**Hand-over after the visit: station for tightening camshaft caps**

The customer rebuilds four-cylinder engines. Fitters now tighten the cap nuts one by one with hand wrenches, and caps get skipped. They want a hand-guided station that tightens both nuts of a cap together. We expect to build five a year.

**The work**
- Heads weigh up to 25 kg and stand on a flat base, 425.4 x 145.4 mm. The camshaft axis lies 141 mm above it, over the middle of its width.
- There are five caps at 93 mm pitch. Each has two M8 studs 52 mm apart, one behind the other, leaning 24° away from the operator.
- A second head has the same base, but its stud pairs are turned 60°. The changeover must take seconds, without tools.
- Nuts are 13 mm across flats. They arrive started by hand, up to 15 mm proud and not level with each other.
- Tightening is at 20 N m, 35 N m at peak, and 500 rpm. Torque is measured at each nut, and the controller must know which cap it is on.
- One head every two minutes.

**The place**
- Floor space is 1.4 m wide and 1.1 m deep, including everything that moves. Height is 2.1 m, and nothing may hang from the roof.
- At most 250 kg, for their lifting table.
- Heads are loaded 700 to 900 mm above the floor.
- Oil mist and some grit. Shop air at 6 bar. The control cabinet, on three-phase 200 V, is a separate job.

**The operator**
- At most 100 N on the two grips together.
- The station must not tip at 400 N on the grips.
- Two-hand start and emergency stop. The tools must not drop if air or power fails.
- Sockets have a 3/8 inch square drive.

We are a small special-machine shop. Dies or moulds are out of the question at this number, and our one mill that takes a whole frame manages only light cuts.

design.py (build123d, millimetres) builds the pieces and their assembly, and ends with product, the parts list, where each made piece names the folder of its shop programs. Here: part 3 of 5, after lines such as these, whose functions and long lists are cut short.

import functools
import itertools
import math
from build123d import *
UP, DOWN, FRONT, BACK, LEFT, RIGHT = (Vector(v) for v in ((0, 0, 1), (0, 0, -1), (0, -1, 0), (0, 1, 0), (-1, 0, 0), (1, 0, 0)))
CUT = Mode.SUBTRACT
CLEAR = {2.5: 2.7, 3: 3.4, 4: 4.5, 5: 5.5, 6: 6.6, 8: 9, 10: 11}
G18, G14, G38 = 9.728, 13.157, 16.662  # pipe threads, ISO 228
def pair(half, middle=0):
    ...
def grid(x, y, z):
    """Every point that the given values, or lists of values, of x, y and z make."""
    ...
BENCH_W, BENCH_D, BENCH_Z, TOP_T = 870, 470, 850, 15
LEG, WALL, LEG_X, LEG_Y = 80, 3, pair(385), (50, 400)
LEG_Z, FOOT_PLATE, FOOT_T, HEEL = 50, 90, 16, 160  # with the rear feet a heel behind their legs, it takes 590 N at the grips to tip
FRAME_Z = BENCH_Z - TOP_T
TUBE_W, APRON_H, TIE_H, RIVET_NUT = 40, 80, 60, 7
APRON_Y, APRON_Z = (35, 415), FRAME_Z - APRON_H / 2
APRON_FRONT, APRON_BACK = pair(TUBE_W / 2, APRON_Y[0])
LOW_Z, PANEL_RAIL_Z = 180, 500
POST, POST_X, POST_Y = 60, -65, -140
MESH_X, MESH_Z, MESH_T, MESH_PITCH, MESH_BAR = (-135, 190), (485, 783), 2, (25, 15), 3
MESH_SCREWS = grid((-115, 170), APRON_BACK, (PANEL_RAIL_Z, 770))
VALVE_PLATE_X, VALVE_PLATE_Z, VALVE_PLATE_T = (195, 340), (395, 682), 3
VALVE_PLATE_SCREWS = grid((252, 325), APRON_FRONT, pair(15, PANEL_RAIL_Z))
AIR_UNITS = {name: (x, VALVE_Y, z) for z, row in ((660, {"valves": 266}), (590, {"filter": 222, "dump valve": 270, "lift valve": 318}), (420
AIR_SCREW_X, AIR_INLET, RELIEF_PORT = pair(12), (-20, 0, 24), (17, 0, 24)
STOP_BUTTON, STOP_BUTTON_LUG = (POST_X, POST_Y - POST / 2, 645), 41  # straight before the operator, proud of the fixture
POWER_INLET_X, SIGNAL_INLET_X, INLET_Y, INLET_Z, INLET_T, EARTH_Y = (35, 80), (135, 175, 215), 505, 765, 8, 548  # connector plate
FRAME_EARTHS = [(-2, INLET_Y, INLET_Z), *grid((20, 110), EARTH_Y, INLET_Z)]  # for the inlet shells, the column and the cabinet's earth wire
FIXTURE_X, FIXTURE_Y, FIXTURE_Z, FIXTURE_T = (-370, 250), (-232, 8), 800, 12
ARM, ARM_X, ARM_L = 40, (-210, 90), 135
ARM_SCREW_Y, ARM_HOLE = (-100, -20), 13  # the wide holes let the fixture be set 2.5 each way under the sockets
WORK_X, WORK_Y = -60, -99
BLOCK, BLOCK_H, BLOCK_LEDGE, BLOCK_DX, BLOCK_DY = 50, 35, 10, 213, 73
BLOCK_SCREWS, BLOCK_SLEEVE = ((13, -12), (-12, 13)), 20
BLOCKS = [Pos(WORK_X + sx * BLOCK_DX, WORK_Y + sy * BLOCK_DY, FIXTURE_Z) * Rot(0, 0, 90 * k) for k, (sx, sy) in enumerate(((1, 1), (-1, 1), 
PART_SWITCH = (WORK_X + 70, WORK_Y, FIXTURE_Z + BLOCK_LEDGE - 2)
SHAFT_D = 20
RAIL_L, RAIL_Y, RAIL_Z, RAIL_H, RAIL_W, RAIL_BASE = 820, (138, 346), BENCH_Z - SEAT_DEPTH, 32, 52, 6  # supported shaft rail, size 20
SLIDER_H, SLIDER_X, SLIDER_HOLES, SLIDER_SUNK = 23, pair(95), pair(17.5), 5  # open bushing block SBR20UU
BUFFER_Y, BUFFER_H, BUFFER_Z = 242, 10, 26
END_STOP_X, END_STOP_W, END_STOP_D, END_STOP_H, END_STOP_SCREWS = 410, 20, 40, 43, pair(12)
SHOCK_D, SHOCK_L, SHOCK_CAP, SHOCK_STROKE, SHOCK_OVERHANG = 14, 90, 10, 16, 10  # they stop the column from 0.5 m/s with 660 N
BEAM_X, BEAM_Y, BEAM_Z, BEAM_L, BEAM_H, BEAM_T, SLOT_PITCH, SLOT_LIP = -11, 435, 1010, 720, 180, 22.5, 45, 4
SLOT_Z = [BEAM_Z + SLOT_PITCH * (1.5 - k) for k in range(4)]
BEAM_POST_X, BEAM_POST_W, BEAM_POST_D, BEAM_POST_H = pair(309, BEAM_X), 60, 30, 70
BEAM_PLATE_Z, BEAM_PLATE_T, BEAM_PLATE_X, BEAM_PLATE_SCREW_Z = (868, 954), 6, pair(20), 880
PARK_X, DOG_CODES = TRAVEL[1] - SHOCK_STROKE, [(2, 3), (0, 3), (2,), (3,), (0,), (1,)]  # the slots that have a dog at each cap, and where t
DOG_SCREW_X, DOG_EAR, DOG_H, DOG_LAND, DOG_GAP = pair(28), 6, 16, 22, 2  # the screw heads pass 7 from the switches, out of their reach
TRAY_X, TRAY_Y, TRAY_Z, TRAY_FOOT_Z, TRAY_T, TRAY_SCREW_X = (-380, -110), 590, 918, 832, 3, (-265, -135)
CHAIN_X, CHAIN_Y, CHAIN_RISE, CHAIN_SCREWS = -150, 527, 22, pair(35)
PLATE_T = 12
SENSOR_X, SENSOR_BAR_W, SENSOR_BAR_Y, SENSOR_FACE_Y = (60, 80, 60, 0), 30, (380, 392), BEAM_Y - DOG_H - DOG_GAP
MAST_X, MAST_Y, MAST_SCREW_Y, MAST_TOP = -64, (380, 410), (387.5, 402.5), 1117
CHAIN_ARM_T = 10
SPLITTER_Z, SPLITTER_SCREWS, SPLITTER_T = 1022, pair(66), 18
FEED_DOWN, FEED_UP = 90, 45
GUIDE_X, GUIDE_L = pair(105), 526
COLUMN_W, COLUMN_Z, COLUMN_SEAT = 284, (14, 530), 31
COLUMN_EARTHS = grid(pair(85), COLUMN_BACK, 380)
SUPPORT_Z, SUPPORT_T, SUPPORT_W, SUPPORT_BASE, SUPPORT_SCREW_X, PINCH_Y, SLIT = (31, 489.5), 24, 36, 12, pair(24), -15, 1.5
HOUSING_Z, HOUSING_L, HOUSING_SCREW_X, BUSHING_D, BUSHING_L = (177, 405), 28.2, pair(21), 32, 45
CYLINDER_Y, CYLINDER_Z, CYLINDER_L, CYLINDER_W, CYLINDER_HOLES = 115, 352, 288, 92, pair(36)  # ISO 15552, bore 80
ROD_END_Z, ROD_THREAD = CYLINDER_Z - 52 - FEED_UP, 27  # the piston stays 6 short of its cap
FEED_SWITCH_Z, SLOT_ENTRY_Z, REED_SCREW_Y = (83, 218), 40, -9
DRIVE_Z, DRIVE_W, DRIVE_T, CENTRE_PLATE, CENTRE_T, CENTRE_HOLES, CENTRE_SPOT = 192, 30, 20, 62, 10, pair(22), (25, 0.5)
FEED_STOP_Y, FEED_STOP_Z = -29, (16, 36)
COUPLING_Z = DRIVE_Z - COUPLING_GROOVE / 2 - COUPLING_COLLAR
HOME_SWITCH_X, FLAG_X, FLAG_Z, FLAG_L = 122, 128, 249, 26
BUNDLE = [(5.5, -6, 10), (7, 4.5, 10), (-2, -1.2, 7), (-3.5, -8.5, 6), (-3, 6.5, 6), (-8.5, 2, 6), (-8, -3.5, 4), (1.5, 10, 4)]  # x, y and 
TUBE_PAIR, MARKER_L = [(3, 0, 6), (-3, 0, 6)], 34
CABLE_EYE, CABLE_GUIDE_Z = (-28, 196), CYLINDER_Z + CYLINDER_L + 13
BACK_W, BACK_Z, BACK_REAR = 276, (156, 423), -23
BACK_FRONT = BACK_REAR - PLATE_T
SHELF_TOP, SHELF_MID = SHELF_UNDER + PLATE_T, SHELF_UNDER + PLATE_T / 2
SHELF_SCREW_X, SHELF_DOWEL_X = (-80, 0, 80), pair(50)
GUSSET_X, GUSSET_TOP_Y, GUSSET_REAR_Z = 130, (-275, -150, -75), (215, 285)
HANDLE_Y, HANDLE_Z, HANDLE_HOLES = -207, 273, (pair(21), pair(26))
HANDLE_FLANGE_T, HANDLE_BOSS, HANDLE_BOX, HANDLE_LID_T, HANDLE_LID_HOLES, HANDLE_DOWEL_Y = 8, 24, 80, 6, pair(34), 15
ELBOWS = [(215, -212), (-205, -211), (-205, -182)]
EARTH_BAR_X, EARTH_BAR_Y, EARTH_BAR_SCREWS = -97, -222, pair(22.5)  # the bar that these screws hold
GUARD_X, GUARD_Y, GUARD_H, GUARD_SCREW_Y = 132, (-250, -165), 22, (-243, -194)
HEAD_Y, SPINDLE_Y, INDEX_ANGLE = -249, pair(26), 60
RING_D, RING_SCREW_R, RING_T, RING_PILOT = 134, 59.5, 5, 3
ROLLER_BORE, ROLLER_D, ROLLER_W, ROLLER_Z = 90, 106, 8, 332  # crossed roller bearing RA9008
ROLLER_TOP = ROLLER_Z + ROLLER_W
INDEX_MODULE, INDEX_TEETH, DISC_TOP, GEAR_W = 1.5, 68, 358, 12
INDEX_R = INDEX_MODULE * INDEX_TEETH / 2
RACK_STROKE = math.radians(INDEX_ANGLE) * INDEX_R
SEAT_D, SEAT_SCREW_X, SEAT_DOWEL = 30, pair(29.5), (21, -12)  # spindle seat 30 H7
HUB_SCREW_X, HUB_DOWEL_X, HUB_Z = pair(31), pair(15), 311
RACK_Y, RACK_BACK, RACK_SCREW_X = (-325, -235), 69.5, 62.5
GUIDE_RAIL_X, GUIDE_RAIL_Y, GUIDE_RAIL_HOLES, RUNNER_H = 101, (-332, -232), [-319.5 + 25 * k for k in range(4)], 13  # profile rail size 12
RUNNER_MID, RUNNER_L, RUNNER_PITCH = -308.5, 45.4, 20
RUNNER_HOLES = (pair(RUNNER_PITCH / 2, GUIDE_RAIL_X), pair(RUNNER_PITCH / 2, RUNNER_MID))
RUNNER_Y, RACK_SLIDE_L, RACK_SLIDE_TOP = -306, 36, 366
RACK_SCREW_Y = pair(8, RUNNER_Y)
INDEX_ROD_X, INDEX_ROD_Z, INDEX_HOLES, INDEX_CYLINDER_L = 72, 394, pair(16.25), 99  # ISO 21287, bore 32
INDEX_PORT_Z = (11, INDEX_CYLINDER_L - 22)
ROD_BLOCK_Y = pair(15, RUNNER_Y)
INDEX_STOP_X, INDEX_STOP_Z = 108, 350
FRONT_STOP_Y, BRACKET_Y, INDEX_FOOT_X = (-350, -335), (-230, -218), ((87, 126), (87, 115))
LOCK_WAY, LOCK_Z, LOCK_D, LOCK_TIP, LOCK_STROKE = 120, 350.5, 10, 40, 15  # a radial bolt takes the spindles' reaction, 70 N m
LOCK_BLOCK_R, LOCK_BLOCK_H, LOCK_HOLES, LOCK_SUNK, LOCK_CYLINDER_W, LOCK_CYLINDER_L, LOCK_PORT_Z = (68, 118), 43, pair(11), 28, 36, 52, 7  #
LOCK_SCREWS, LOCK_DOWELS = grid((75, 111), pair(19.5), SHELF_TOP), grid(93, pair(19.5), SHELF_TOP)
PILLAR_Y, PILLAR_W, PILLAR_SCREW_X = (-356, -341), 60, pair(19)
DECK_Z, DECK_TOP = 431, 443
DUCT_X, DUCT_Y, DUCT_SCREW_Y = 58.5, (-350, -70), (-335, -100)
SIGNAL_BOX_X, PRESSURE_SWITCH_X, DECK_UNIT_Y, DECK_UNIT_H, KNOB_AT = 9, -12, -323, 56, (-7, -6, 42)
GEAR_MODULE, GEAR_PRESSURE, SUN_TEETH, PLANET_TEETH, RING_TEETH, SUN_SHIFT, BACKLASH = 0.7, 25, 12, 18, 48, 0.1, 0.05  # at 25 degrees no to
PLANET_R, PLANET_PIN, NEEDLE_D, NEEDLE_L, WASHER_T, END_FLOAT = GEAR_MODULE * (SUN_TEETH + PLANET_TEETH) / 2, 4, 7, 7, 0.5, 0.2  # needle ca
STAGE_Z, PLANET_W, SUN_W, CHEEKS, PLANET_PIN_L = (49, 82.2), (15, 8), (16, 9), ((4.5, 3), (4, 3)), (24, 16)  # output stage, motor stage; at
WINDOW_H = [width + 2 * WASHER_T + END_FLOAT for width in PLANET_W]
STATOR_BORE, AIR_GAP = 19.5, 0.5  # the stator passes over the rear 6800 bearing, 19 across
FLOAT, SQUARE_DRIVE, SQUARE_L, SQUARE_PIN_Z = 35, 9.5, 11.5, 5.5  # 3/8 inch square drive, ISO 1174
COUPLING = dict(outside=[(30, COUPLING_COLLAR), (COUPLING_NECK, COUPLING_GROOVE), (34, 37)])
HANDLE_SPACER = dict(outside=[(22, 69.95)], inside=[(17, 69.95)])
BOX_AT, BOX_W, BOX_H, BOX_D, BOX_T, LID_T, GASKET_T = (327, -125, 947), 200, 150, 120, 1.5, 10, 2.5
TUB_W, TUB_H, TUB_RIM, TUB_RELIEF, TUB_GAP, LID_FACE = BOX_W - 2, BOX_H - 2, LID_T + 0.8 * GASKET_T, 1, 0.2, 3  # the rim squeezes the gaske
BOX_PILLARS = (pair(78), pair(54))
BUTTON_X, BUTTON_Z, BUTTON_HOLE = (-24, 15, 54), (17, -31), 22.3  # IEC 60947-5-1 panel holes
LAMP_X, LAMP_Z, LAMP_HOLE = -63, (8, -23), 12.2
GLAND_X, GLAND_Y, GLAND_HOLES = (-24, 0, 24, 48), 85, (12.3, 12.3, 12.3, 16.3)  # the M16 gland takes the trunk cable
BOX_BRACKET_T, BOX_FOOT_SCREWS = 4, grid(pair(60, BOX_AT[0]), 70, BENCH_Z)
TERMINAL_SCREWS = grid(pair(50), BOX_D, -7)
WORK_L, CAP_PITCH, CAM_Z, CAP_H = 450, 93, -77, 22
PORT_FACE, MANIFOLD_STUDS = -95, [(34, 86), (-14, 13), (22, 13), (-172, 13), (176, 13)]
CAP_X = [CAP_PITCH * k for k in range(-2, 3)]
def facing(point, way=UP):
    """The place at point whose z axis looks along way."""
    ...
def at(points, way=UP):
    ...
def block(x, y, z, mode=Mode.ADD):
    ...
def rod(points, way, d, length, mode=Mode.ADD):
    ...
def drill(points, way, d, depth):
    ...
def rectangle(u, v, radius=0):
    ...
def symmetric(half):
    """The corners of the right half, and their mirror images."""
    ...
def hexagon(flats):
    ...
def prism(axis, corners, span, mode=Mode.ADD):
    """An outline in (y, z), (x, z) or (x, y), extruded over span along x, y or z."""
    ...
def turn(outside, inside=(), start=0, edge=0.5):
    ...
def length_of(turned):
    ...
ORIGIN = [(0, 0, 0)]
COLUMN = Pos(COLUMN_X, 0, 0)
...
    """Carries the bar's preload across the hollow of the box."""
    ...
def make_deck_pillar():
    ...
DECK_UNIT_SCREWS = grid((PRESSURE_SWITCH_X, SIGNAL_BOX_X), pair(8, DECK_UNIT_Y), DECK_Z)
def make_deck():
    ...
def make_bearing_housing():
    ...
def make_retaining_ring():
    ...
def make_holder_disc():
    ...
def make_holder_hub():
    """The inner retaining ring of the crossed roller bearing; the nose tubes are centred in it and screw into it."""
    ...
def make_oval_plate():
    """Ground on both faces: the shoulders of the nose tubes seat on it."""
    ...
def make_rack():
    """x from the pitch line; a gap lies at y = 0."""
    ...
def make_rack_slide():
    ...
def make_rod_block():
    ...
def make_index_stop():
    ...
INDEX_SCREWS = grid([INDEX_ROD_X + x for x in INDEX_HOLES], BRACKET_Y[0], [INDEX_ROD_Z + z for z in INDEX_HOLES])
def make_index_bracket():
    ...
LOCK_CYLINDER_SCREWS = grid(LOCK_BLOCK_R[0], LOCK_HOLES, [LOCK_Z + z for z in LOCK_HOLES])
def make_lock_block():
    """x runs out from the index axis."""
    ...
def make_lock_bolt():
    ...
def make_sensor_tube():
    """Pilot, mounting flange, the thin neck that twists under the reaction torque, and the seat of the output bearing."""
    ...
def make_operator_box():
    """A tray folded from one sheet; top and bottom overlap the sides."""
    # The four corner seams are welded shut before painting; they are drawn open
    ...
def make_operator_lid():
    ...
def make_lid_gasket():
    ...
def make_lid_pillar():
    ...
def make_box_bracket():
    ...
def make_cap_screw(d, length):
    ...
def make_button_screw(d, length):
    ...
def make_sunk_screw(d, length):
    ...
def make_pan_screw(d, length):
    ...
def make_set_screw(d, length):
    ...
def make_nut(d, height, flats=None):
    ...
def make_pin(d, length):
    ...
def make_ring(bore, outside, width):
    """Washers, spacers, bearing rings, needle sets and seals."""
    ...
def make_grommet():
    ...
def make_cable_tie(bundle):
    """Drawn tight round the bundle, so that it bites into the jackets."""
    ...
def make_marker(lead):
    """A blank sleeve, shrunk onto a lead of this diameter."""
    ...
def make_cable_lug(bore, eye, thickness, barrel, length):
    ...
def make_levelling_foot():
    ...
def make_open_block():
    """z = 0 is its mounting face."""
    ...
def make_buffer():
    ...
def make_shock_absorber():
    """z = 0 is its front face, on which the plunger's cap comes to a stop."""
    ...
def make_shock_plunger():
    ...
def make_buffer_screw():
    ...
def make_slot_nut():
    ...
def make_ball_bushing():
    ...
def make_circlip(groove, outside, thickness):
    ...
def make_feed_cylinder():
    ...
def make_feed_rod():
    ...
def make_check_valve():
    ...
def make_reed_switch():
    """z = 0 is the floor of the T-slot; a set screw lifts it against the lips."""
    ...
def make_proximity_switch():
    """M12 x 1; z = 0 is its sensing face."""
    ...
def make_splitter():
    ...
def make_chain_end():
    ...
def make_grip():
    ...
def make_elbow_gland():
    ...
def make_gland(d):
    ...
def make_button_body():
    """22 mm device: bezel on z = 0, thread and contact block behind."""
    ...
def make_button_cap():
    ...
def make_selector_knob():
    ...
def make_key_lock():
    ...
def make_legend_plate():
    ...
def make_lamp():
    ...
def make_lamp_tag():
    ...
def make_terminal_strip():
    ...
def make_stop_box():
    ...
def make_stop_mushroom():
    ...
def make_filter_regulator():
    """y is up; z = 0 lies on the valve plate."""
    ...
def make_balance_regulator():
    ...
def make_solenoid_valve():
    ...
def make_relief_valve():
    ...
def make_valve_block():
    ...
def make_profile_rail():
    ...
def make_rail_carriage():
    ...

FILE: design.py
def make_index_cylinder():
    """z runs back from its front face."""
    with BuildPart() as cylinder:
        prism("z", rectangle(pair(23.5), pair(23.5), 5), (0, INDEX_CYLINDER_L))
        for y in pair(10):
            block((18.5, 22.5), pair(3, y), (0, INDEX_CYLINDER_L), CUT)  # T-slots for the switches
            block((22.5, 24), pair(2, y), (0, INDEX_CYLINDER_L), CUT)
        drill(ORIGIN, UP, 12.05, 86)
        drill(grid(23.5, 0, INDEX_PORT_Z), LEFT, G18, 8)
        drill(grid(INDEX_HOLES, INDEX_HOLES, 0), UP, 6, 14)
    return cylinder.part


def make_index_rod():
    with BuildPart() as piston_rod:
        turn([(12, 101)])
        drill(ORIGIN, UP, 8, 14)
    return piston_rod.part


def make_lock_cylinder():
    """z runs back from its front face."""
    half = LOCK_CYLINDER_W / 2
    with BuildPart() as cylinder:
        prism("z", rectangle(pair(half), pair(half), 4), (0, LOCK_CYLINDER_L))
        block((-half + 1, -half + 5), pair(3), (0, LOCK_CYLINDER_L), CUT)  # T-slot for the switch
        block((-half, -half + 1), pair(2), (0, LOCK_CYLINDER_L), CUT)
        drill(ORIGIN, UP, 10.05, 12)
        drill([(0, 0, 12)], UP, 20, 8 + LOCK_STROKE)
        drill([(0, half, LOCK_PORT_Z)], FRONT, 5, 5)
        drill(grid(LOCK_HOLES, LOCK_HOLES, 0), UP, 5, 14)
    return cylinder.part


def make_lock_rod():
    with BuildPart() as piston_rod:
        turn([(10, 33), (19.95, 8)])  # with its piston
        drill(ORIGIN, UP, 6, 10)
    return piston_rod.part


def make_push_in_fitting():
    with BuildPart() as fitting:
        turn([(5, 4), (9, 16)], [(2.5, 20)], start=-4)
    return fitting.part


def make_silencer():
    with BuildPart() as silencer:
        turn([(G38, 8), (21, 5), (18, 10), (5, 4)], start=-8)
    return silencer.part


def make_air_nipple():
    with BuildPart() as plug:
        turn([(G14, 9), (19, 5), (12, 5), (9.5, 4), (12, 4), (10, 6)], [(7.2, 33)], start=-9, edge=0.4)
    return plug.part


def make_speed_controller():
    with BuildPart() as fitting:
        turn([(G18, 6), (14, 18), (7, 7)], start=-6)
        rod([(0, 0, 10)], Vector(0, -1, 0.5).normalized(), 10, 20)
    return fitting.part


def make_wiring_duct():
    y0, y1 = DUCT_Y
    with BuildPart() as duct:
        block(pair(7.5), DUCT_Y, (0, 30))
        block(pair(6.2), DUCT_Y, (1.5, 30), CUT)
        for y in range(y0 + 14, y1 - 5, 14):
            block(pair(8), pair(2.5, y), (15, 27), CUT)
            drill([(-8, y, 8)], RIGHT, 4.5, 16)
        drill(grid(0, DUCT_SCREW_Y, 0), UP, CLEAR[4], 1.5)
    return duct.part


def make_signal_box():
    with BuildPart() as box:
        prism("z", rectangle(pair(11), pair(15), 2), (0, DECK_UNIT_H))
        rod([(0, 0, DECK_UNIT_H)], UP, 14, 14)
        rod(grid(11, (-9, 0, 9), 44) + [(11, 4.5, 35)], RIGHT, 8, 6)
        drill(grid(0, pair(8), 0), UP, 4, 10)
    return box.part


def make_pressure_switch():
    with BuildPart() as switch:
        prism("z", rectangle(pair(7), pair(15), 2), (0, DECK_UNIT_H))
        rod([KNOB_AT], LEFT, 6, 12)
        drill(grid(0, pair(8), 0), UP, 4, 10)
    return switch.part


def make_pressure_knob():
    with BuildPart() as knob:
        for d, length in ((14, 18), (7, 24)):
            rod([KNOB_AT], LEFT, d, length)
        drill([KNOB_AT], LEFT, 6.05, 12)
        drill([Vector(KNOB_AT) + LEFT * 6], BACK, 3, 7)
    return knob.part


def make_strain_gauges():
    with BuildPart() as foil:
        add(make_ring(19, 20, 12))
        block(pair(11), (-11, 2), (0, 12), CUT)
    return foil.part


def make_stator():
    with BuildPart() as stator:
        turn([(32, 10), (35.94, 80), (32, 10)], [(21, 10), (STATOR_BORE, 80), (21, 10)], edge=1.5)
        block(pair(1.2), (15.8, 19), (0, 100), CUT)  # groove for the gauge lead
    return stator.part


def make_guide_bush():
    with BuildPart() as bush:
        turn([(16.04, 18), (20, 2)], [(12, 20)], start=-18, edge=0.3)
    return bush.part


def make_socket():
    """13 mm hexagon, 3/8 inch square drive."""
    with BuildPart() as socket:
        turn([(18, 24.5), (16, 4), (18, 3.5)])
        prism("z", hexagon(13.2), (0, 10), CUT)
        drill(ORIGIN, UP, 9, 21)
        prism("z", rectangle(pair(SQUARE_DRIVE / 2 + 0.05), pair(SQUARE_DRIVE / 2 + 0.05)), (20.5, 32), CUT)
        drill([(-9, 0, 26.5)], RIGHT, 3.1, 18)
    return socket.part


def make_receptacle():
    with BuildPart() as receptacle:
        turn([(25, 8), (40, 6), (23, 14)], start=-8, edge=1)
    return receptacle.part


def make_inlet_coupler():
    with BuildPart() as coupler:
        turn([(23, 14), (25, 8), (40, 6), (23, 14)], start=-22, edge=1)
    return coupler.part


def make_signal_coupler():
    with BuildPart() as coupler:
        turn([(16, 12), (20, 8), (27, 5), (16, 12)], start=-20)
    return coupler.part


def make_signal_plug():
    with BuildPart() as plug:
        turn([(20, 16), (18, 4), (20, 24), (20, 14, 12)], start=6)
        drill([(0, 0, 6)], UP, 16, 11)
    return plug.part


def make_cable_plug():
    with BuildPart() as plug:
        turn([(32, 22), (29, 4), (31, 14), (33, 8), (25, 28), (25, 20, 12)], start=7, edge=1)
        drill([(0, 0, 7)], UP, 23, 13)
    return plug.part


# ---------------------------------------------------------------- Workpiece

def make_cylinder_head():
    """An overhead-camshaft head with its exhaust side in front; the camshaft deck leans as the feed does."""
    deck, half, face = WORK.inverse() * CAM, WORK_L / 2, PORT_FACE
    ports, port_z = (-162, -28, 28, 162), 55
    lip, far = (spot(deck, 0, y, 0)[1:] for y in (-46, 48))
    with BuildPart() as lugs:
        for x in (-155, -58, 42, 142):
            prism("x", [(-64, -0.5), (-64, -14), (-34, -26), (-34, -0.5)], pair(18, x))
    with BuildPart() as wells:
        for x in CAP_X[:-1]:
            prism("x", [(-38, 5), (-38, -6), (-14, -27), (36, -27), (36, 5)], (x + 11, x + CAP_PITCH - 11))
    with BuildPart() as head:
        prism("z", rectangle(pair(BLOCK_DX - 0.3), pair(BLOCK_DY - 0.3), 8), (0, 30))
        prism("x", [(-72, 27), (72, 27), (72, 85, 10), far, lip, (lip[0] - 2, lip[1] - 6), (-36, 116, 4), (-54, 92, 6), (-72, 72, 8)], pair(half - 8))
        for x in pair(half - 9):
            prism("x", [(-74, 27), (66, 27), (72, 60, 15), (far[0] + 2, far[1] - 2), (lip[0] - 6, lip[1] + 1), (-66, 110, 10)], pair(9, x))
        prism("x", [(face + 4, 4), (-60, 4), (-50, 88), (face + 4, 84, 8)], pair(184))
        block(pair(184), (face, -70), (2, 22))
        for x in ports:
            prism("y", [(x - 24, 10), (x + 24, 10), (x + 24, 76, 8), (x + 8, 98, 4), (x - 8, 98, 4), (x - 24, 76, 8)], (face, -45))
        rod(grid((-66, 68), face - 1, 52), BACK, 38, 20)
        for x in (-108, 108):
            block(pair(26, x), (face + 1, -70), (58, 63))
        rod(grid((-200, -98, 0, 98, 200), -68, 60), UP, 27, 35)
        drill(grid((-200, -98, 0, 98, 200), -68, 95), DOWN, 14, 40)
        drill(grid(ports, face, port_z), BACK, 30, 45)
        drill(grid((-66, 68), face - 1, 52), BACK, 25, 12)
        prism("y", rectangle((88, 132), (16, 48), 4), (face, face + 30), CUT)
        prism("y", rectangle((-132, -92), (20, 48), 4), (face, face + 10), CUT)
        for x, z, length in ((-68, 128, 38), (138, 131, 26)):
            prism("y", rectangle(pair(length / 2, x), pair(6, z), 5), (-44, -30))
        rod([(100, -46, 133), (196, -48, 130), (-205, -88, 52), (208, -88, 62)], BACK, 16, 20)
        drill([(100, -46, 133), (-205, -88, 52), (208, -88, 62)], BACK, 7, 12)
        for y, z, d in ((-18, 84, 32), (-14, 44, 22)):
            rod([(half - 2, y, z)], RIGHT, d + 10, 5)
            drill([(half + 3, y, z)], LEFT, d, 14)
        with Locations(deck):
            add(lugs.part)
            add(wells.part, mode=CUT)
            rod([(half - 20, 0, 0)], RIGHT, 54, 26)
            rod([(20 - half, 0, 0)], LEFT, 70, 22)
            drill([(-half - 5, 0, 0)], RIGHT, 27, WORK_L + 15)
            drill([(half + 6, 0, 0)], LEFT, 42, 8)
        drill([(x, face, z) for x, z in MANIFOLD_STUDS], BACK, 8, 16)
    return head.part


def make_camshaft():
    with BuildPart() as shaft:
        rod([(-WORK_L / 2 - 40, 0, 0)], RIGHT, 27, WORK_L + 44)
        rod([(-WORK_L / 2 - 40, 0, 0)], RIGHT, 36, 22)
        for k, (x, dx) in enumerate(itertools.product(CAP_X[:-1], (20, CAP_PITCH - 35))):
            turned = math.radians(135 * k)
            rod([(x + dx, 4 * math.cos(turned), 4 * math.sin(turned))], RIGHT, 39, 15)
    return shaft.part


def make_cover_stud():
    with BuildPart() as stud:
        turn([(11, 20), (6, 5), (14, 3), (6, 11)])
    return stud.part


def make_camshaft_cap():
    """With its two studs and their collar nuts."""
    with BuildPart() as cap:
        prism("x", symmetric([(28, 0), (28, CAP_H - 3, 3)]), pair(9))
        rod(grid(0, SPINDLE_Y, 0), UP, 20, CAP_H)
        drill([(-10, 0, 0)], RIGHT, 27, 20)
        for d, height in ((17, 1.5), (12.8, 8), (8, 13)):
            rod(grid(0, SPINDLE_Y, CAP_H), UP, d, height)
    return cap.part


# ---------------------------------------------------------------- Assembly

COUNT = {}


def copies(name, piece, places=(Location(),), frames=Location()):
    """The piece at each of its places, in each of the frames."""
    placed = [frame * place * piece for frame in (frames if isinstance(frames, list) else [frames]) for place in places]
    COUNT[name] = len(placed)
    return placed


def shifted(points, way, distance):
    return [Vector(point) + way * distance for point in points]


def heads(points, way, distance):
    """Screws whose heads bear so far out from the points."""
    return at(shifted(points, way, distance), way)


def on_axis(*heights):
    return [Pos(0, 0, z) for z in heights]


def planets(stage, *heights):
    """Places on the three pins of a stage, from the middle of its planets."""
    return [Rot(0, 0, 120 * k) * Pos(PLANET_R, 0, STAGE_Z[stage] + WINDOW_H[stage] / 2 + z) * Rot(0, 0, 180 / PLANET_TEETH) for k in range(3) for z in heights]


def planet_pins(stage):
    """They are pressed through onto the anvil, flush with the lower cheek."""
    return planets(stage, -WINDOW_H[stage] / 2 - CHEEKS[stage][0])


FRONT_FEET, REAR_FEET = grid(LEG_X, LEG_Y[0], 0) + [(POST_X, POST_Y, 0)], grid(LEG_X, LEG_Y[1] + HEEL, 0)
FEET = FRONT_FEET + REAR_FEET
RAILS = at(grid(0, RAIL_Y, RAIL_Z))
END_STOPS = [Pos(0, BUFFER_Y, BENCH_Z) * Rot(0, 0, turned) * Pos(END_STOP_X, 0, 0) for turned in (180, 0)]
DOGS = [(x + SENSOR_X[slot], SLOT_Z[slot]) for x, code in zip([WORK_X + cap for cap in CAP_X] + [PARK_X], DOG_CODES) for slot in code]
SLOT_SCREWS = [(x + dx, BEAM_Y, SLOT_Z[3]) for x in BEAM_POST_X for dx in BEAM_PLATE_X] + [(x + dx, BEAM_Y, z) for x, z in DOGS for dx in DOG_SCREW_X]
CHAIN_ENDS = [Pos(CHAIN_X, CHAIN_Y, TRAY_Z), COLUMN * facing((MAST_X, CHAIN_Y, MAST_TOP), DOWN)]
CYLINDER = SLIDE * Pos(0, CYLINDER_Y, CYLINDER_Z)
CHECK_VALVE = CYLINDER * facing((0, CYLINDER_W / 2, 12), BACK) * Rot(0, 0, 90)
FEED_SWITCHES = [CYLINDER * facing((22, CYLINDER_W / 2 - 10, z), BACK) for z in FEED_SWITCH_Z]
DOG_SWITCHES = [COLUMN * facing((x, SENSOR_FACE_Y, z), BACK) for x, _, z in SENSOR_HOLES]
FLAG_SWITCH = SLIDE * facing((HOME_SWITCH_X, BACK_REAR + FLAG_L + 1.5, HOME_SWITCH[2]), FRONT)
SPLITTER = COLUMN * facing((MAST_X, MAST_Y[0], SPLITTER_Z), FRONT)
INDEX_CYLINDER = SLIDE * facing((INDEX_ROD_X, BRACKET_Y[1], INDEX_ROD_Z), BACK)
INDEX_PORTS = [SLIDE * facing((INDEX_ROD_X + 23.5, BRACKET_Y[1] + y, INDEX_ROD_Z), RIGHT) * Rot(0, 0, -140) for y in INDEX_PORT_Z]
INDEX_SWITCHES = [INDEX_CYLINDER * facing((18.5, y, z), RIGHT) for y, z in ((10, 23), (-10, 76))]
LOCK_CYLINDER = LOCK * facing((LOCK_BLOCK_R[1], 0, LOCK_Z), RIGHT)
LOCK_PORT = LOCK_CYLINDER * facing((0, LOCK_CYLINDER_W / 2, LOCK_PORT_Z), BACK)
LOCK_SWITCH = LOCK_CYLINDER * facing((5 - LOCK_CYLINDER_W / 2, 0, 18), LEFT) * Rot(0, 0, 180)
REED_SWITCHES = [*FEED_SWITCHES, *INDEX_SWITCHES, LOCK_SWITCH]
HANDLE_LIDS = [SLIDE * facing((x, HANDLE_Y - HANDLE_BOX / 2, HANDLE_Z), FRONT) for x in pair(GUSSET_X + PLATE_T / 2 + HANDLE_BOSS + HANDLE_BOX / 2)]
DEVICES = [BOX * facing((x, -1, z), FRONT) for z in BUTTON_Z for x in BUTTON_X] + [HANDLE_LIDS[1] * Pos(0, 0, 1), HANDLE_LIDS[0]]
DEVICE_GRIP = [4] * 6 + [HANDLE_LID_T + 1, HANDLE_LID_T]
LAMPS = [BOX * place for place in at(grid(LAMP_X, 0, LAMP_Z), FRONT)]
INLETS = at(grid(POWER_INLET_X + SIGNAL_INLET_X[:-1], INLET_Y, INLET_Z)) + [facing((SIGNAL_INLET_X[-1], INLET_Y, INLET_Z - INLET_T), DOWN)]
EARTH_BAR = SLIDE * Pos(EARTH_BAR_X, EARTH_BAR_Y, SHELF_TOP)
EARTHS = [*(Pos(point) * Rot(0, 0, turned) for point, turned in zip(FRAME_EARTHS, (180, 90, 0))),
          *(SLIDE * facing(point, BACK) * Rot(0, 0, turned) for point, turned in zip(COLUMN_EARTHS, (180, 0))), EARTH_BAR * Pos(0, 0, PLATE_T)]
ARCH = [SLIDE * facing(point, way) for point, way in (((-6, -188, 842), (0, 0.82, 0.57)), ((-12, -15, 878), (0, 1, -0.12)), ((-20, 138, 806), (0, 0.66, -0.75)), ((*CABLE_EYE, CABLE_GUIDE_Z + 6), (0, 0, -1)))]
TUBE_TIES = [SLIDE * facing((28, -402, 512), (-0.8, 0.15, 0.6)) * Rot(0, 0, 90), SLIDE * facing((-64, -218, 680), (0, 0.35, 1))]
MARKERS = [ARCH[0] * Pos(*BUNDLE[0][:2], 4), *(SLIDE * facing(point, way) for point, way in (((1, -144, 860), (0, 0.96, 0.27)), ((-2, -319, 560), (-0.25, 0.2, 1)), ((-19, -324, 570), (-0.15, 0.2, 1))))]

if __name__ == "__main__":
    assembly = Compound(children=[
        *copies("Bench top", make_bench_top()),  # Bench top
        *copies("Leg", make_leg(), at(grid(LEG_X, LEG_Y, (FRAME_Z + LEG_Z) / 2))),  # Leg
        *copies("Front apron", make_front_apron(), [Pos(0, APRON_Y[0], APRON_Z)]),  # Front apron
        *copies("Rear apron", make_rear_apron(), [Pos(0, APRON_Y[1], APRON_Z)]),  # Rear apron
        *copies("Long rail", make_long_rail(), at(grid(0, APRON_Y, LOW_Z))),  # Long rail
        *copies("Panel rail", make_panel_rail(), [Pos(0, APRON_Y[0], PANEL_RAIL_Z)]),  # Panel rail
        *copies("Side rail", make_side_rail(), [Pos(x, sum(LEG_Y) / 2, LOW_Z) * Rot(0, 0, 90) for x in LEG_X]),  # Side rail
        *copies("Fixture post", make_fixture_post(), [Pos(POST_X, POST_Y, (FIXTURE_Z - FIXTURE_T + LEG_Z) / 2)]),  # Fixture post
        *copies("Post tie", make_post_tie(), [Pos(POST_X, (APRON_FRONT + POST_Y + POST / 2) / 2, LOW_Z) * Rot(0, 0, 90)]),  # Post tie
        *copies("Fixture arm", make_fixture_arm(), at(grid(ARM_X, 0, FIXTURE_Z - FIXTURE_T))),  # Fixture arm
        *copies("Foot plate", make_foot_plate(), heads(FRONT_FEET, UP, LEG_Z)),  # Foot plate
        *copies("Rear foot plate", make_rear_foot_plate(), heads(REAR_FEET, UP, LEG_Z)),  # Rear foot plate
        *copies("Connector plate", make_connector_plate()),  # Connector plate
        *copies("Levelling foot", make_levelling_foot(), [Pos(foot) * Rot(0, 0, math.copysign(90, -foot[0])) for foot in FEET]),  # Levelling foot
        *copies("Foot nut", make_nut(16, 14.8), heads(FEET, UP, LEG_Z - FOOT_T - 14.8)),  # Foot nut
        *copies("Fixture plate", make_fixture_plate()),  # Fixture plate
        *copies("Fixture screw", make_cap_screw(8, 55), heads(grid(ARM_X, ARM_SCREW_Y, FIXTURE_Z), DOWN, FIXTURE_T + ARM + 4)),  # Fixture screw
        *copies("Fixture washer", make_ring(8.4, 23, 4), heads(grid(ARM_X, ARM_SCREW_Y, FIXTURE_Z), DOWN, FIXTURE_T + ARM)),  # Fixture washer
        *copies("Locating block", make_locating_block(), BLOCKS),  # Locating block
        *copies("Locator sleeve", make_ring(6.4, 8.9, BLOCK_SLEEVE), at((x, y, 0) for x, y in BLOCK_SCREWS), BLOCKS),  # Locator sleeve
        *copies("Locator screw", make_cap_screw(6, 30), at((x, y, BLOCK_SLEEVE) for x, y in BLOCK_SCREWS), BLOCKS),  # Locator screw
        *copies("Rivet nut", make_ring(5, RIVET_NUT, 14), at(MESH_SCREWS, FRONT) + at(VALVE_PLATE_SCREWS + grid(*STOP_BUTTON[:2], pair(STOP_BUTTON_LUG, STOP_BUTTON[2])), BACK)),  # Rivet nut
        *copies("Mesh panel", make_mesh_panel()),  # Mesh panel
        *copies("Valve plate", make_valve_plate()),  # Valve plate
        *copies("Mesh screw", make_button_screw(5, 16), heads(MESH_SCREWS, BACK, MESH_T)),  # Mesh screw
        *copies("Valve plate screw", make_button_screw(5, 16), heads(VALVE_PLATE_SCREWS, FRONT, VALVE_PLATE_T)),  # Valve plate screw
        *copies("Filter regulator", make_filter_regulator(), [facing(AIR_UNITS["filter"], FRONT)]),  # Filter regulator
        *copies("Air nipple", make_air_nipple(), [facing(AIR_INLET, LEFT)], facing(AIR_UNITS["filter"], FRONT)),  # Air nipple
        *copies("Balance regulator", make_balance_regulator(), [facing(AIR_UNITS["balance"], FRONT)]),  # Balance regulator
        *copies("Lift regulator", make_balance_regulator(), [facing(AIR_UNITS["lift"], FRONT)]),  # Lift regulator
        *copies("Dump valve", make_solenoid_valve(), [facing(AIR_UNITS["dump valve"], FRONT)]),  # Dump valve
        *copies("Lift valve", make_solenoid_valve(), [facing(AIR_UNITS["lift valve"], FRONT)]),  # Lift valve
        *copies("Relief valve", make_relief_valve(), [facing(RELIEF_PORT, RIGHT)], facing(AIR_UNITS["lift valve"], FRONT)),  # Relief valve
        *copies("Valve block", make_valve_block(), [facing(AIR_UNITS["valves"], FRONT)]),  # Valve block
        *copies("Air unit screw", make_button_screw(5, 10), at(AIR_SCREWS, BACK)),  # Air unit screw
        *copies("Emergency stop box", make_stop_box(), [facing(STOP_BUTTON, FRONT)]),  # Emergency stop box
        *copies("Emergency stop button", make_stop_mushroom(), [facing(STOP_BUTTON, FRONT)]),  # Emergency stop button
        *copies("Lug screw", make_button_screw(5, 16), at(grid(0, pair(STOP_BUTTON_LUG), 4)), facing(STOP_BUTTON, FRONT)),  # Lug screw
        *copies("Earth screw", make_cap_screw(6, 10), on_axis(1.5), EARTHS),  # Earth screw
        *copies("Earth lock washer", make_ring(6.4, 11, 0.7), EARTHS),  # Earth lock washer
        *copies("Earth lug", make_cable_lug(6.4, 11, 0.8, 4, 16), on_axis(0.7), EARTHS),  # Earth lug
        *copies("Rail support", make_rail_support(), RAILS),  # Rail support

        *copies("Traverse shaft", make_traverse_shaft(), [Pos(0, 0, RAIL_H) * Rot(0, 90, 0)], RAILS),  # Traverse shaft
        *copies("Rail screw", make_cap_screw(6, 12), heads(RAIL_SCREWS, UP, RAIL_BASE)),  # Rail screw
        *copies("End stop", make_end_stop(), END_STOPS),  # End stop
        *copies("End stop screw", make_cap_screw(6, 50), heads(END_STOP_HOLES, UP, END_STOP_H)),  # End stop screw
        *copies("Traverse buffer", make_buffer(), [facing((-END_STOP_W / 2, 0, BUFFER_Z), LEFT)], END_STOPS),  # Traverse buffer
        *copies("Beam post", make_beam_post(), at(grid(BEAM_POST_X, BEAM_Y, BENCH_Z))),  # Beam post
        *copies("Post screw", make_cap_screw(6, 50), heads(BEAM_POST_HOLES, UP, END_STOP_H)),  # Post screw
        *copies("Dog beam", make_dog_beam(), [Pos(BEAM_X, BEAM_Y, BEAM_Z)]),  # Dog beam
        *copies("Beam plate", make_beam_plate(), at(grid(BEAM_POST_X, BEAM_Y, 0))),  # Beam plate
        *copies("Dog", make_dog(), at((x, BEAM_Y, z) for x, z in DOGS)),  # Dog
        *copies("Slot nut", make_slot_nut(), at(shifted(SLOT_SCREWS, BACK, SLOT_LIP))),  # Slot nut
        *copies("Beam screw", make_pan_screw(6, 16), heads(SLOT_SCREWS, FRONT, BEAM_PLATE_T)),  # Beam screw
        *copies("Beam plate screw", make_button_screw(6, 16), heads([(x, y, BEAM_PLATE_SCREW_Z) for x, y, _ in SLOT_SCREWS[:4]], FRONT, BEAM_PLATE_T)),  # Beam plate screw
        *copies("Chain tray", make_chain_tray()),  # Chain tray
        *copies("Tray screw", make_cap_screw(6, 12), heads(TRAY_SCREWS, BACK, TRAY_T)),  # Tray screw
        *copies("Chain end", make_chain_end(), CHAIN_ENDS),  # Chain end
        *copies("Chain screw", make_cap_screw(5, 10), heads(grid(0, CHAIN_SCREWS, 0), DOWN, TRAY_T), CHAIN_ENDS[0]),  # Chain screw
        *copies("Chain arm screw", make_cap_screw(5, 16), heads(grid(0, CHAIN_SCREWS, 0), DOWN, CHAIN_ARM_T), CHAIN_ENDS[1]),  # Chain arm screw

        *copies("Box bracket", make_box_bracket(), [BOX]),  # Box bracket
        *copies("Box foot screw", make_cap_screw(6, 10), heads(BOX_FOOT_SCREWS, UP, BOX_BRACKET_T)),  # Box foot screw
        *copies("Operator box", make_operator_box(), [BOX]),  # Operator box
        *copies("Lid pillar", make_lid_pillar(), at(grid(BOX_PILLARS[0], LID_FACE, BOX_PILLARS[1]), BACK), BOX),  # Lid pillar
        *copies("Box screw", make_cap_screw(6, 16), heads(grid(BOX_PILLARS[0], BOX_D, BOX_PILLARS[1]), BACK, BOX_BRACKET_T), BOX),  # Box screw
        *copies("Terminal strip", make_terminal_strip(), [facing((0, BOX_D - BOX_T, TERMINAL_SCREWS[0][2]), FRONT)], BOX),  # Terminal strip
        *copies("Terminal screw", make_cap_screw(5, 12), heads(TERMINAL_SCREWS, BACK, BOX_BRACKET_T), BOX),  # Terminal screw
        *copies("Box gland", make_gland(12), at(grid(GLAND_X[:-1], GLAND_Y, -TUB_H / 2), DOWN), BOX),  # Box gland
        *copies("Gland nut", make_nut(12, 4, 15), at(grid(GLAND_X[:-1], GLAND_Y, BOX_T - TUB_H / 2)), BOX),  # Gland nut
        *copies("Trunk gland", make_gland(16), at(grid(GLAND_X[-1], GLAND_Y, -TUB_H / 2), DOWN), BOX),  # Trunk gland
        *copies("Trunk gland nut", make_nut(16, 5, 19), at(grid(GLAND_X[-1], GLAND_Y, BOX_T - TUB_H / 2)), BOX),  # Trunk gland nut
        *copies("Lid gasket", make_lid_gasket(), [BOX]),  # Lid gasket
        *copies("Operator lid", make_operator_lid(), [BOX]),  # Operator lid
        *copies("Lid screw", make_pan_screw(6, 12), at(grid(BOX_PILLARS[0], 0, BOX_PILLARS[1]), FRONT), BOX),  # Lid screw
        *copies("Legend plate", make_legend_plate(), on_axis(-1), DEVICES[:7]),  # Legend plate
        *copies("Green switch", make_button_body(), [DEVICES[0], DEVICES[6]]),  # Green switch
        *copies("Blue switch", make_button_body(), [DEVICES[1]]),  # Blue switch
        *copies("Yellow switch", make_button_body(), [DEVICES[2]]),  # Yellow switch
        *copies("Amber switch", make_button_body(), [DEVICES[3]]),  # Amber switch
        *copies("Key switch", make_button_body(), [DEVICES[4]]),  # Key switch
        *copies("Selector switch", make_button_body(), [DEVICES[5]]),  # Selector switch
        *copies("Steel switch", make_button_body(), [DEVICES[7]]),  # Steel switch
        *copies("Switch nut", make_nut(22, 5, 26), [device * Pos(0, 0, -grip - 5) for device, grip in zip(DEVICES, DEVICE_GRIP)]),  # Switch nut
        *copies("Green button", make_button_cap(), [DEVICES[0], DEVICES[6]]),  # Green button
        *copies("Blue button", make_button_cap(), [DEVICES[1]]),  # Blue button
        *copies("Yellow button", make_button_cap(), [DEVICES[2]]),  # Yellow button
        *copies("Amber button", make_button_cap(), [DEVICES[3]]),  # Amber button
        *copies("Key lock", make_key_lock(), [DEVICES[4]]),  # Key lock
        *copies("Selector knob", make_selector_knob(), [DEVICES[5]]),  # Selector knob
        *copies("Steel button", make_button_cap(), [DEVICES[7]]),  # Steel button
        *copies("Pilot lamp", make_lamp(), LAMPS),  # Pilot lamp
        *copies("Lamp nut", make_nut(12, 6), on_axis(-9), LAMPS),  # Lamp nut
        *copies("Lamp tag", make_lamp_tag(), [Pos(0, 14, 0)], LAMPS),  # Lamp tag

        *copies("Column foot", make_column_foot(), [COLUMN]),  # Column foot
        *copies("Column side", make_column_side(), at(grid(pair((COLUMN_W - PLATE_T) / 2), 0, 0)), COLUMN),  # Column side
        *copies("Column plate", make_column_plate(), [SLIDE]),  # Column plate
        *copies("Cylinder shelf", make_cylinder_shelf(), [SLIDE]),  # Cylinder shelf
        *copies("Feed stop", make_feed_stop(), [SLIDE]),  # Feed stop
        *copies("Striker", make_striker(), at(STRIKERS), COLUMN),  # Striker
        *copies("Shock absorber", make_shock_absorber(), SHOCKS, COLUMN),  # Shock absorber
        *copies("Shock plunger", make_shock_plunger(), SHOCKS, COLUMN),  # Shock plunger
        *copies("Shock nut", make_nut(SHOCK_D, 7, 21), [shock * Pos(0, 0, -SHOCK_OVERHANG) for shock in SHOCKS], COLUMN),  # Shock nut
        *copies("Sensor bar", make_sensor_bar(), [COLUMN]),  # Sensor bar
        *copies("Chain mast", make_chain_mast(), [Pos(MAST_X, 0, 0)], COLUMN),  # Chain mast
        *copies("Chain arm", make_chain_arm(), [Pos(MAST_X, 0, MAST_TOP)], COLUMN),  # Chain arm
        *copies("Mast screw", make_cap_screw(6, 20), heads(grid(MAST_X, MAST_SCREW_Y, MAST_TOP), UP, CHAIN_ARM_T), COLUMN),  # Mast screw
        *copies("Open bushing block", make_open_block(), at(SLIDERS), COLUMN),  # Open bushing block
        *copies("Foot screw", make_cap_screw(6, 16), heads(SLIDER_SCREWS, UP, -SLIDER_SUNK), COLUMN),  # Foot screw
        *copies("Proximity switch", make_proximity_switch(), [*DOG_SWITCHES, FLAG_SWITCH, Pos(PART_SWITCH)]),  # Proximity switch
        *copies("Sensor nut", make_nut(12, 6), [*(COLUMN * p for p in at(SENSOR_HOLES, FRONT)), SLIDE * facing(HOME_SWITCH, FRONT), facing((*PART_SWITCH[:2], FIXTURE_Z - FIXTURE_T), DOWN)]),  # Sensor nut
        *copies("Splitter box", make_splitter(), [SPLITTER]),  # Splitter box
        *copies("Splitter screw", make_cap_screw(4, 20), at(grid(0, SPLITTER_SCREWS, SPLITTER_T - 5)), SPLITTER),  # Splitter screw
        *copies("Feed buffer", make_buffer_screw(), [Pos(0, FEED_STOP_Y, BACK_Z[0] - FEED_DOWN)], SLIDE),  # Feed buffer
        *copies("Buffer nut", make_nut(10, 5), [Pos(0, FEED_STOP_Y, FEED_STOP_Z[1])], SLIDE),  # Buffer nut
        *copies("Shaft support", make_shaft_support(), at(SUPPORTS), SLIDE),  # Shaft support
        *copies("Support screw", make_cap_screw(6, 20), heads(SUPPORT_SCREWS, FRONT, SUPPORT_BASE), SLIDE),  # Support screw
        *copies("Pinch screw", make_cap_screw(5, 25), heads(shifted(SUPPORTS, BACK, PINCH_Y), RIGHT, SUPPORT_W / 2 - 6), SLIDE),  # Pinch screw
        *copies("Guide shaft", make_guide_shaft(), at(grid(GUIDE_X, 0, 0)), SLIDE),  # Guide shaft
        *copies("Buffer ring", make_ring(SHAFT_D - 0.5, BUSHING_D, 5), at(grid(GUIDE_X, 0, HOUSING_Z[1] + BUSHING_L / 2 + FEED_UP)), SLIDE),  # Buffer ring
        *copies("Feed cylinder", make_feed_cylinder(), [CYLINDER]),  # Feed cylinder
        *copies("Feed rod", make_feed_rod(), [Pos(0, CYLINDER_Y, ROD_END_Z)], SLIDE),  # Feed rod
        *copies("Reed switch", make_reed_switch(), REED_SWITCHES),  # Reed switch
        *copies("Reed screw", make_set_screw(3, 5), [Pos(0, REED_SCREW_Y, 5)], REED_SWITCHES),  # Reed screw
        *copies("Check valve", make_check_valve(), [CHECK_VALVE]),  # Check valve
        *copies("Silencer", make_silencer(), on_axis(CYLINDER_L), CYLINDER),  # Silencer
        *copies("Cylinder screw", make_cap_screw(10, 25), heads(grid(CYLINDER_HOLES, CYLINDER_HOLES, 0), DOWN, PLATE_T), CYLINDER),  # Cylinder screw
        *copies("Cable guide", make_cable_guide(), on_axis(CABLE_GUIDE_Z), SLIDE),  # Cable guide
        *copies("Cable guide screw", make_cap_screw(10, 16), [Pos(CYLINDER_HOLES[0], CYLINDER_Y + CYLINDER_HOLES[1], CABLE_GUIDE_Z + 4)], SLIDE),  # Cable guide screw
        *copies("Grommet", make_grommet(), [Pos(*CABLE_EYE, CABLE_GUIDE_Z)], SLIDE),  # Grommet
        *copies("Cable tie", make_cable_tie(BUNDLE), ARCH[:3]),  # Cable tie
        *copies("Tube tie", make_cable_tie(TUBE_PAIR), TUBE_TIES),  # Tube tie
        *copies("Spindle cable marker", make_marker(BUNDLE[0][2]), MARKERS[:2]),  # Spindle cable marker
        *copies("Signal cable marker", make_marker(BUNDLE[2][2]), MARKERS[2:3]),  # Signal cable marker
        *copies("Gauge line marker", make_marker(BUNDLE[3][2]), MARKERS[3:]),  # Gauge line marker

        *copies("Carriage back", make_carriage_back(), [SLIDE]),  # Carriage back
        *copies("Shelf", make_shelf(), [SLIDE]),  # Shelf
        *copies("Gusset", make_gusset(), at(grid(pair(GUSSET_X), 0, 0)), SLIDE),  # Gusset
        *copies("Back screw", make_cap_screw(6, 25), at(BACK_SCREWS, BACK), SLIDE),  # Back screw
        *copies("Shelf dowel", make_pin(4, 20), at(grid(SHELF_DOWEL_X, BACK_FRONT - 10, SHELF_MID), BACK), SLIDE),  # Shelf dowel
        *copies("Gusset screw", make_sunk_screw(6, 25), at(grid(pair(GUSSET_X), GUSSET_TOP_Y, SHELF_TOP)), SLIDE),  # Gusset screw
        *copies("Earth bar", make_earth_bar(), [EARTH_BAR]),  # Earth bar
        *copies("Earth bar screw", make_cap_screw(8, 25), at(EARTH_BAR_HOLES, DOWN), SLIDE),  # Earth bar screw
        *copies("Guard bar", make_guard_bar(), [SLIDE]),  # Guard bar
        *copies("Guard screw", make_button_screw(5, 30), heads(GUARD_SCREWS, UP, GUARD_H), SLIDE),  # Guard screw
        *copies("Bushing housing", make_bushing_housing(), at(HOUSINGS), SLIDE),  # Bushing housing
        *copies("Ball bushing", make_ball_bushing(), at(HOUSINGS), SLIDE),  # Ball bushing
        *copies("Circlip", make_circlip(30.3, 37.5, 1.5), heads(HOUSINGS, UP, HOUSING_L / 2 + 0.05) + heads(HOUSINGS, DOWN, HOUSING_L / 2 + 0.05), SLIDE),  # Circlip
        *copies("Housing screw", make_cap_screw(6, 16), heads(HOUSING_SCREWS, FRONT, -6), SLIDE),  # Housing screw
        *copies("Switch flag", make_switch_flag(), [SLIDE]),  # Switch flag
        *copies("Flag screw", make_cap_screw(5, 20), heads(FLAG_SCREWS, BACK, FLAG_L - 15), SLIDE),  # Flag screw
        *copies("Centre plate", make_centre_plate(), on_axis(DRIVE_Z), SLIDE),  # Centre plate
        *copies("Drive arm", make_drive_arm(), on_axis(DRIVE_Z), SLIDE),  # Drive arm
        *copies("Centre screw", make_cap_screw(8, 20), heads(CENTRE_SCREWS, FRONT, CENTRE_T), SLIDE),  # Centre screw
        *copies("Coupling", make_coupling(), [Pos(0, CYLINDER_Y, COUPLING_Z)], SLIDE),  # Coupling
        *copies("Rod nut", make_nut(20, 10), [Pos(0, CYLINDER_Y, COUPLING_Z + length_of(COUPLING))], SLIDE),  # Rod nut
        *copies("Handle flange", make_handle_flange(), HANDLES),  # Handle flange
        *copies("Flange screw", make_cap_screw(6, 20), at(grid(*HANDLE_HOLES, HANDLE_FLANGE_T)), HANDLES),  # Flange screw
        *copies("Box dowel", make_pin(4, 12), [Pos(HANDLE_DOWEL_Y, 0, HANDLE_BOSS - 8)], HANDLES),  # Box dowel
        *copies("Left handle box", make_left_handle_box(), on_axis(HANDLE_BOSS + HANDLE_BOX / 2), HANDLES[0]),  # Left handle box
        *copies("Right handle box", make_right_handle_box(), on_axis(HANDLE_BOSS + HANDLE_BOX / 2), HANDLES[1]),  # Right handle box
        *copies("Handle spacer", make_handle_spacer(), on_axis(HANDLE_BOSS + (HANDLE_BOX - length_of(HANDLE_SPACER)) / 2), HANDLES),  # Handle spacer
        *copies("Handle bar", make_handle_bar(), on_axis(5), HANDLES),  # Handle bar
        *copies("Grip", make_grip(), on_axis(HANDLE_BOSS + HANDLE_BOX + 6), HANDLES),  # Grip
        *copies("Handle lid", make_handle_lid(), HANDLE_LIDS),  # Handle lid
        *copies("Handle lid screw", make_sunk_screw(3, 12), at(grid(HANDLE_LID_HOLES, HANDLE_LID_HOLES, 0)), HANDLE_LIDS),  # Handle lid screw
        *copies("Elbow gland", make_elbow_gland(), at(((x, y, HANDLE_Z - HANDLE_BOX / 2) for x, y in ELBOWS), DOWN), SLIDE),  # Elbow gland
        *copies("Deck pillar", make_deck_pillar(), [SLIDE]),  # Deck pillar
        *copies("Index stop", make_index_stop(), [SLIDE]),  # Index stop
        *copies("Index bracket", make_index_bracket(), [SLIDE]),  # Index bracket
        *copies("Shelf screw", make_button_screw(6, 20), at(UNDER_SCREWS, DOWN), SLIDE),  # Shelf screw
        *copies("Deck", make_deck(), [SLIDE]),  # Deck
        *copies("Deck screw", make_button_screw(6, 20), at(grid(PILLAR_SCREW_X, sum(PILLAR_Y) / 2, DECK_TOP)), SLIDE),  # Deck screw
        *copies("Deck rear screw", make_sunk_screw(5, 20), [Pos(DUCT_X, sum(BRACKET_Y) / 2, DECK_TOP)], SLIDE),  # Deck rear screw
        *copies("Wiring duct", make_wiring_duct(), [Pos(DUCT_X, 0, DECK_TOP)], SLIDE),  # Wiring duct
        *copies("Duct screw", make_button_screw(4, 10), at(grid(DUCT_X, DUCT_SCREW_Y, DECK_TOP + 1.5)), SLIDE),  # Duct screw
        *copies("Junction box", make_signal_box(), [Pos(SIGNAL_BOX_X, DECK_UNIT_Y, DECK_TOP)], SLIDE),  # Junction box
        *copies("Pressure switch", make_pressure_switch(), [Pos(PRESSURE_SWITCH_X, DECK_UNIT_Y, DECK_TOP)], SLIDE),  # Pressure switch
        *copies("Pressure knob", make_pressure_knob(), [Pos(PRESSURE_SWITCH_X, DECK_UNIT_Y, DECK_TOP)], SLIDE),  # Pressure knob
        *copies("Knob screw", make_set_screw(3, 4), heads([Vector(KNOB_AT) + LEFT * 6], BACK, 7), SLIDE * Pos(PRESSURE_SWITCH_X, DECK_UNIT_Y, DECK_TOP)),  # Knob screw
        *copies("Deck unit screw", make_cap_screw(4, 20), at(DECK_UNIT_SCREWS, DOWN), SLIDE),  # Deck unit screw

        *copies("Bearing housing", make_bearing_housing(), on_axis(SHELF_TOP - RING_PILOT), HEAD),  # Bearing housing
        *copies("Crossed roller outer ring", make_ring(98.5, ROLLER_D, ROLLER_W), on_axis(ROLLER_Z), HEAD),  # Crossed roller outer ring
        *copies("Crossed roller inner ring", make_ring(ROLLER_BORE, 98, ROLLER_W), on_axis(ROLLER_Z), HEAD),  # Crossed roller inner ring
        *copies("Retaining ring", make_retaining_ring(), on_axis(ROLLER_TOP + RING_T), HEAD),  # Retaining ring
        *copies("Ring screw", make_sunk_screw(5, 30), heads(RING_SCREWS, UP, ROLLER_TOP + RING_T), HEAD),  # Ring screw
        *copies("Holder disc", make_holder_disc(), on_axis(DISC_TOP), HEAD),  # Holder disc
        *copies("Holder hub", make_holder_hub(), on_axis(HUB_Z), HEAD),  # Holder hub
        *copies("Hub screw", make_cap_screw(6, 25), at(grid(HUB_SCREW_X, 0, HUB_Z + 7), DOWN), HEAD),  # Hub screw
        *copies("Hub dowel", make_pin(4, 20), at(grid(HUB_DOWEL_X, 0, ROLLER_Z - 10)), HEAD),  # Hub dowel
        *copies("Oval plate", make_oval_plate(), on_axis(HUB_Z), HEAD),  # Oval plate
        *copies("Profile rail", make_profile_rail(), [Pos(GUIDE_RAIL_X, 0, SHELF_TOP)], SLIDE),  # Profile rail
        *copies("Rail carriage", make_rail_carriage(), [Pos(GUIDE_RAIL_X, RUNNER_MID, SHELF_TOP)], SLIDE),  # Rail carriage
        *copies("Profile rail screw", make_cap_screw(3, 10), at(grid(GUIDE_RAIL_X, GUIDE_RAIL_HOLES, SHELF_TOP + 4)), SLIDE),  # Profile rail screw
        *copies("Rack slide", make_rack_slide(), [SLIDE]),  # Rack slide
        *copies("Slide screw", make_cap_screw(3, 20), at(grid(*RUNNER_HOLES, RACK_SLIDE_TOP - 11)), SLIDE),  # Slide screw
        *copies("Rack", make_rack(), [Pos(INDEX_R, 0, DISC_TOP)], HEAD),  # Rack
        *copies("Rod block", make_rod_block(), [SLIDE]),  # Rod block
        *copies("Rack screw", make_cap_screw(5, 20), at(grid(RACK_SCREW_X, RACK_SCREW_Y, DISC_TOP - 6), DOWN), SLIDE),  # Rack screw
        *copies("Index cylinder", make_index_cylinder(), [INDEX_CYLINDER]),  # Index cylinder
        *copies("Index rod", make_index_rod(), [facing((INDEX_ROD_X, ROD_BLOCK_Y[1], INDEX_ROD_Z), BACK)], SLIDE),  # Index rod
        *copies("Speed controller", make_speed_controller(), INDEX_PORTS),  # Speed controller
        *copies("Index cylinder screw", make_cap_screw(6, 16), heads(INDEX_SCREWS, FRONT, -6), SLIDE),  # Index cylinder screw
        *copies("Index rod screw", make_cap_screw(8, 20), [facing((INDEX_ROD_X, ROD_BLOCK_Y[1] - 10, INDEX_ROD_Z), FRONT)], SLIDE),  # Index rod screw
        *copies("Stop screw", make_set_screw(10, 45), heads([(INDEX_STOP_X, RUNNER_Y, INDEX_STOP_Z)], FRONT, RACK_SLIDE_L / 2 + 45) + heads([(INDEX_STOP_X, RUNNER_Y + RACK_STROKE, INDEX_STOP_Z)], BACK, RACK_SLIDE_L / 2 + 45), SLIDE),  # Stop screw
        *copies("Stop nut", make_nut(10, 5), [facing((INDEX_STOP_X, FRONT_STOP_Y[0], INDEX_STOP_Z), FRONT), facing((INDEX_STOP_X, BRACKET_Y[1], INDEX_STOP_Z), BACK)], SLIDE),  # Stop nut
        *copies("Lock block", make_lock_block(), [LOCK]),  # Lock block
        *copies("Lock dowel", make_pin(6, 18), heads(LOCK_DOWELS, UP, -11), LOCK),  # Lock dowel
        *copies("Lock screw", make_cap_screw(5, 50), heads(LOCK_SCREWS, UP, LOCK_BLOCK_H), LOCK),  # Lock screw
        *copies("Lock cylinder", make_lock_cylinder(), [LOCK_CYLINDER]),  # Lock cylinder
        *copies("Lock rod", make_lock_rod(), on_axis(-6 - LOCK_STROKE), LOCK_CYLINDER),  # Lock rod
        *copies("Lock bolt", make_lock_bolt(), [facing((LOCK_TIP, 0, LOCK_Z), RIGHT)], LOCK),  # Lock bolt
        *copies("Lock cylinder screw", make_cap_screw(5, 30), heads(LOCK_CYLINDER_SCREWS, LEFT, -LOCK_SUNK), LOCK),  # Lock cylinder screw
        *copies("Push-in fitting", make_push_in_fitting(), [LOCK_PORT]),  # Push-in fitting

        *copies("Sensor tube", make_sensor_tube(), SPINDLES),  # Sensor tube
        *copies("Spindle screw", make_cap_screw(6, 20), at(grid(SEAT_SCREW_X, 0, 10)), SPINDLES),  # Spindle screw
        *copies("Torque dowel", make_pin(4, 12), [Pos(*SEAT_DOWEL, -7)], SPINDLES),  # Torque dowel
        *copies("Strain gauges", make_strain_gauges(), on_axis(14), SPINDLES),  # Strain gauges
